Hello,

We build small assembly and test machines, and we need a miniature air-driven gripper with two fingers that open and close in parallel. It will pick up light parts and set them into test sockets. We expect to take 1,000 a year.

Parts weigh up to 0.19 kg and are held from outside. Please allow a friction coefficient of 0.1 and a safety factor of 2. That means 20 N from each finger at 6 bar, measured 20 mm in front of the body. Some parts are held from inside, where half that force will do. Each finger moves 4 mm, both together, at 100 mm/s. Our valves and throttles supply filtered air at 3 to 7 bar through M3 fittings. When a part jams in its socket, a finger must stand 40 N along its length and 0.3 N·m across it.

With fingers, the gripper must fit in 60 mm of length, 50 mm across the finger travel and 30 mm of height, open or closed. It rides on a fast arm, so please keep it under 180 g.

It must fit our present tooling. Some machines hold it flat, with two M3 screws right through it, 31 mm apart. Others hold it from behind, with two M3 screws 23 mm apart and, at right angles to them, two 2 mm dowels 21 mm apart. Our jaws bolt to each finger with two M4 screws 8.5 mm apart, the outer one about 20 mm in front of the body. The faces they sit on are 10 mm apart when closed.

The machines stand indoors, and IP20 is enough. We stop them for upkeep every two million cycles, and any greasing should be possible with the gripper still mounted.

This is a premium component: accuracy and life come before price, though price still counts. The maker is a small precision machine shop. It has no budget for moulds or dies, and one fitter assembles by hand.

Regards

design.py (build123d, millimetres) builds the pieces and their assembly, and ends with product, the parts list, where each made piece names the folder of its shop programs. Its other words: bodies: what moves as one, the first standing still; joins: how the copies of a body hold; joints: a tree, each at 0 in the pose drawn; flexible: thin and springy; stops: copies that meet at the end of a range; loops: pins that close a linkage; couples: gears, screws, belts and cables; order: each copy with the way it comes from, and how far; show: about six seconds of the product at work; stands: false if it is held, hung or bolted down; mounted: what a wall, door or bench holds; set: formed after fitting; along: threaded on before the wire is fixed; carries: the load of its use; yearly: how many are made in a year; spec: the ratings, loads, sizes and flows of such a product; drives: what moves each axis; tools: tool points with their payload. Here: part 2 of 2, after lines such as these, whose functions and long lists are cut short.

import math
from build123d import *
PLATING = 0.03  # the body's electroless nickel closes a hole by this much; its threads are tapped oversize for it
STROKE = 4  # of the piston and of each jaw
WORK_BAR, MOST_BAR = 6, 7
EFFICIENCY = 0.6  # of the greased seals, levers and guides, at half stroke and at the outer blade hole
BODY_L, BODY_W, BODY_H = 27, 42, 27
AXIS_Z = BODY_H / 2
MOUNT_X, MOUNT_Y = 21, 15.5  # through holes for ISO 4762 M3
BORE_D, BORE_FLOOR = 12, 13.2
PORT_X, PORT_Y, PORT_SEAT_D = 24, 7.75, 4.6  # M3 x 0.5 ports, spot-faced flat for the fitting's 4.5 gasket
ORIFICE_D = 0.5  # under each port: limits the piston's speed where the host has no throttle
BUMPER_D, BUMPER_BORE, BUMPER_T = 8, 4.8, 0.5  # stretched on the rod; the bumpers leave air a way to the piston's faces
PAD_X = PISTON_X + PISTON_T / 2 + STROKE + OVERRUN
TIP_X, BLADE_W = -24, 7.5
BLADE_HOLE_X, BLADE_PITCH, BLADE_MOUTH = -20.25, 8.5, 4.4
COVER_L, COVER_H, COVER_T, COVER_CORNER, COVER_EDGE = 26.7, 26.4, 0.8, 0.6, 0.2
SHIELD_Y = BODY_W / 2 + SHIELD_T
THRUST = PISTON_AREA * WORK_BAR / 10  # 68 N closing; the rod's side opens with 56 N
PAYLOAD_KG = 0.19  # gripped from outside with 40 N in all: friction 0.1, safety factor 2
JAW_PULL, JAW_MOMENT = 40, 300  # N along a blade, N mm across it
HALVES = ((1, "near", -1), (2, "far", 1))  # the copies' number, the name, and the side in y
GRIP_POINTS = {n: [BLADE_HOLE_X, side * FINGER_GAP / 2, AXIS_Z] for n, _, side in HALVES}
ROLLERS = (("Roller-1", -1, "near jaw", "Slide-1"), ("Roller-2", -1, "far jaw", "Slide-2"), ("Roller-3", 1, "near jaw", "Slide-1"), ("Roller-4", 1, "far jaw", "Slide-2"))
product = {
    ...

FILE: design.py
    # The rollers are idlers without preload: each turns only while the jaw's load presses the rail on it
    "couples": [{"follows": roller.lower(), "drive": jaw, "friction": True, "between": [roller, slide]} for roller, _, jaw, slide in ROLLERS],
    # Supply: filtered air at 3 to 7 bar from the host's 5/2 valve, through two M3 ports. There are no cables, boards or sensors.
    # The host's two exhaust throttles set the speed. Without them the orifices limit it, and the bumpers take the stroke's end.
    "drives": [{"joint": "piston", "by": ["Body-1", "Piston-1"], "rated": round(THRUST), "peak": round(THRUST * MOST_BAR / WORK_BAR), "speed": 100, "brake": False}],
    # The two fingers share one payload; each is listed with all of it
    "tools": [{"on": f"Finger-{n}", "at": at, "payload_kg": PAYLOAD_KG} for n, at in GRIP_POINTS.items()],
    # Grease: lithium soap, NLGI 2, fit for NBR. Bore, seals, bush and wear ring get it for life; channels, shafts, rollers, pins and forks
    # as they go in. The slides' wells are filled; every two million cycles the channels are greased again with the end covers off.
    "order": [
        {"put": ["Body-1"]},
        {"put": ["Ball-1", "Ball-2"], "from": [1, 0, 0], "travel": 5},
        {"put": ["Rod seal-1"], "from": [-1, 0, 0], "travel": 15},
        {"put": ["Rod bush-1"], "from": [-1, 0, 0], "travel": 15},
        {"put": ["Guide-1"], "from": [-1, 0, 0], "travel": 15},
        {"put": ["Guide screw-1", "Guide screw-2"], "from": [-1, 0, 0], "travel": 20},
        {"group": "piston", "steps": [
            {"put": ["Piston-1"]},
            {"put": ["Piston seal-1"], "from": [-1, 0, 0], "travel": 20},
            {"put": ["Wear ring-1"], "from": [1, 0, 0], "travel": 5},
            {"put": ["Front bumper-1"], "from": [-1, 0, 0], "travel": 18}]},
        {"put": ["@piston"], "from": [1, 0, 0], "travel": 30},
        {"group": "yoke", "steps": [{"put": ["Yoke-1"]}, {"put": ["Yoke pin-1", "Yoke pin-2"], "from": [0, 0, -1], "travel": 10}]},
        {"put": ["@yoke"], "from": [-1, 0, 0], "travel": 8},  # the guide holds the yoke square, and the piston is turned into it
        {"group": "cap", "steps": [{"put": ["Cap-1"]}, {"put": ["Cap seal-1", "Rear bumper-1"], "from": [-1, 0, 0], "travel": 4}]},
        {"put": ["@cap"], "from": [1, 0, 0], "travel": 8},
        {"put": ["Circlip-1"], "from": [1, 0, 0], "travel": 5},
        *[step for n, _, side in HALVES for step in (
            {"group": f"slide {n}", "steps": [
                {"put": [f"Slide-{n}"]},
                {"put": [f"Finger dowel-{2 * n - 1}", f"Finger dowel-{2 * n}"], "from": [0, side, 0], "travel": 20},
                {"put": [f"Lever-{n}"], "from": [0, 0, side], "travel": 8},
                {"put": [f"Slide pin-{n}"], "from": [0, 0, side], "travel": 12}]},
            {"put": [f"@slide {n}"], "from": [0, side, 0], "travel": 45})],
        # With the front up and the jaws closed, each roller lies in its nest on the rail, and the two pins hold the lever's bore in line
        {"put": ["Roller-1", "Roller-2", "Roller-3", "Roller-4"], "from": [-1, 0, 0], "travel": 15},
        {"put": ["Shaft-1", "Shaft-2"], "from": [0, 0, 1], "travel": 30},
        *[{"put": copies, "from": [0, side, 0], "travel": travel} for n, _, side in HALVES for copies, travel in (
            ([f"Shield-{n}"], 15), ([f"End cover-{n}"], 5), ([f"Cover screw-{2 * n - 1}", f"Cover screw-{2 * n}"], 8))],
        *[{"put": copies, "from": [0, side, 0], "travel": travel} for n, _, side in HALVES for copies, travel in (
            ([f"Finger-{n}"], 20), ([f"Finger screw-{2 * n - 1}", f"Finger screw-{2 * n}"], 25))],
    ],
    "show": [
        {"move": {"piston": STROKE}, "seconds": 1.2},
        {"move": {"piston": 0}, "seconds": 1.2},
        {"move": {"piston": STROKE}, "seconds": 0.6},
        {"move": {"piston": 0}, "seconds": 0.6},
        {"move": {"piston": STROKE}, "seconds": 1.2},
        {"move": {"piston": 0}, "seconds": 1.2},
    ],
    "carries": [{"on": [f"Finger-{n}"], "newtons": JAW_PULL, "way": [-1, 0, 0]} for n in (1, 2)],
    "stands": False,
    "mounted": ["Body-1"],
    "spec": {
        "size": [BODY_L - TIP_X, 2 * (SHIELD_Y + COVER_T), BODY_H],
        "grams": 130,
        "ip": 20,
        "work": [{"drive": "piston", "by": "fluid", "out": f"{half} jaw", "travel": STROKE, "newtons": round(THRUST * EFFICIENCY / 2), "rated": round(THRUST)} for _, half, _ in HALVES],
        "loads": [{"in": "Body-1", "bar": MOST_BAR},
                  *[{"on": f"Finger-{n}", "newtons": round(THRUST * MOST_BAR / WORK_BAR / 2), "way": [0, side, 0], "at": GRIP_POINTS[n]} for n, _, side in HALVES],
                  *[{"on": f"Finger-{n}", "newtons": round(JAW_MOMENT / -BLADE_HOLE_X), "way": [0, 0, -1], "at": at} for n, at in GRIP_POINTS.items()]],
        "mates": [["Body-1", "M3"], ["Body-1", f"holes {2 * MOUNT_Y:g}"], ["Finger-1", "M4"], ["Finger-2", "M4"]],
        "flows": [{"of": "air", "bar": MOST_BAR, "in": [PORT_X, side * PORT_Y, BODY_H - 2], "out": [x, 0, AXIS_Z - (BUMPER_D + BORE_D) / 4], "bore": ORIFICE_D - PLATING}
                  for side, x in ((-1, PAD_X - STROKE / 2), (1, BORE_FLOOR + BUMPER_T / 2))],
    },
}
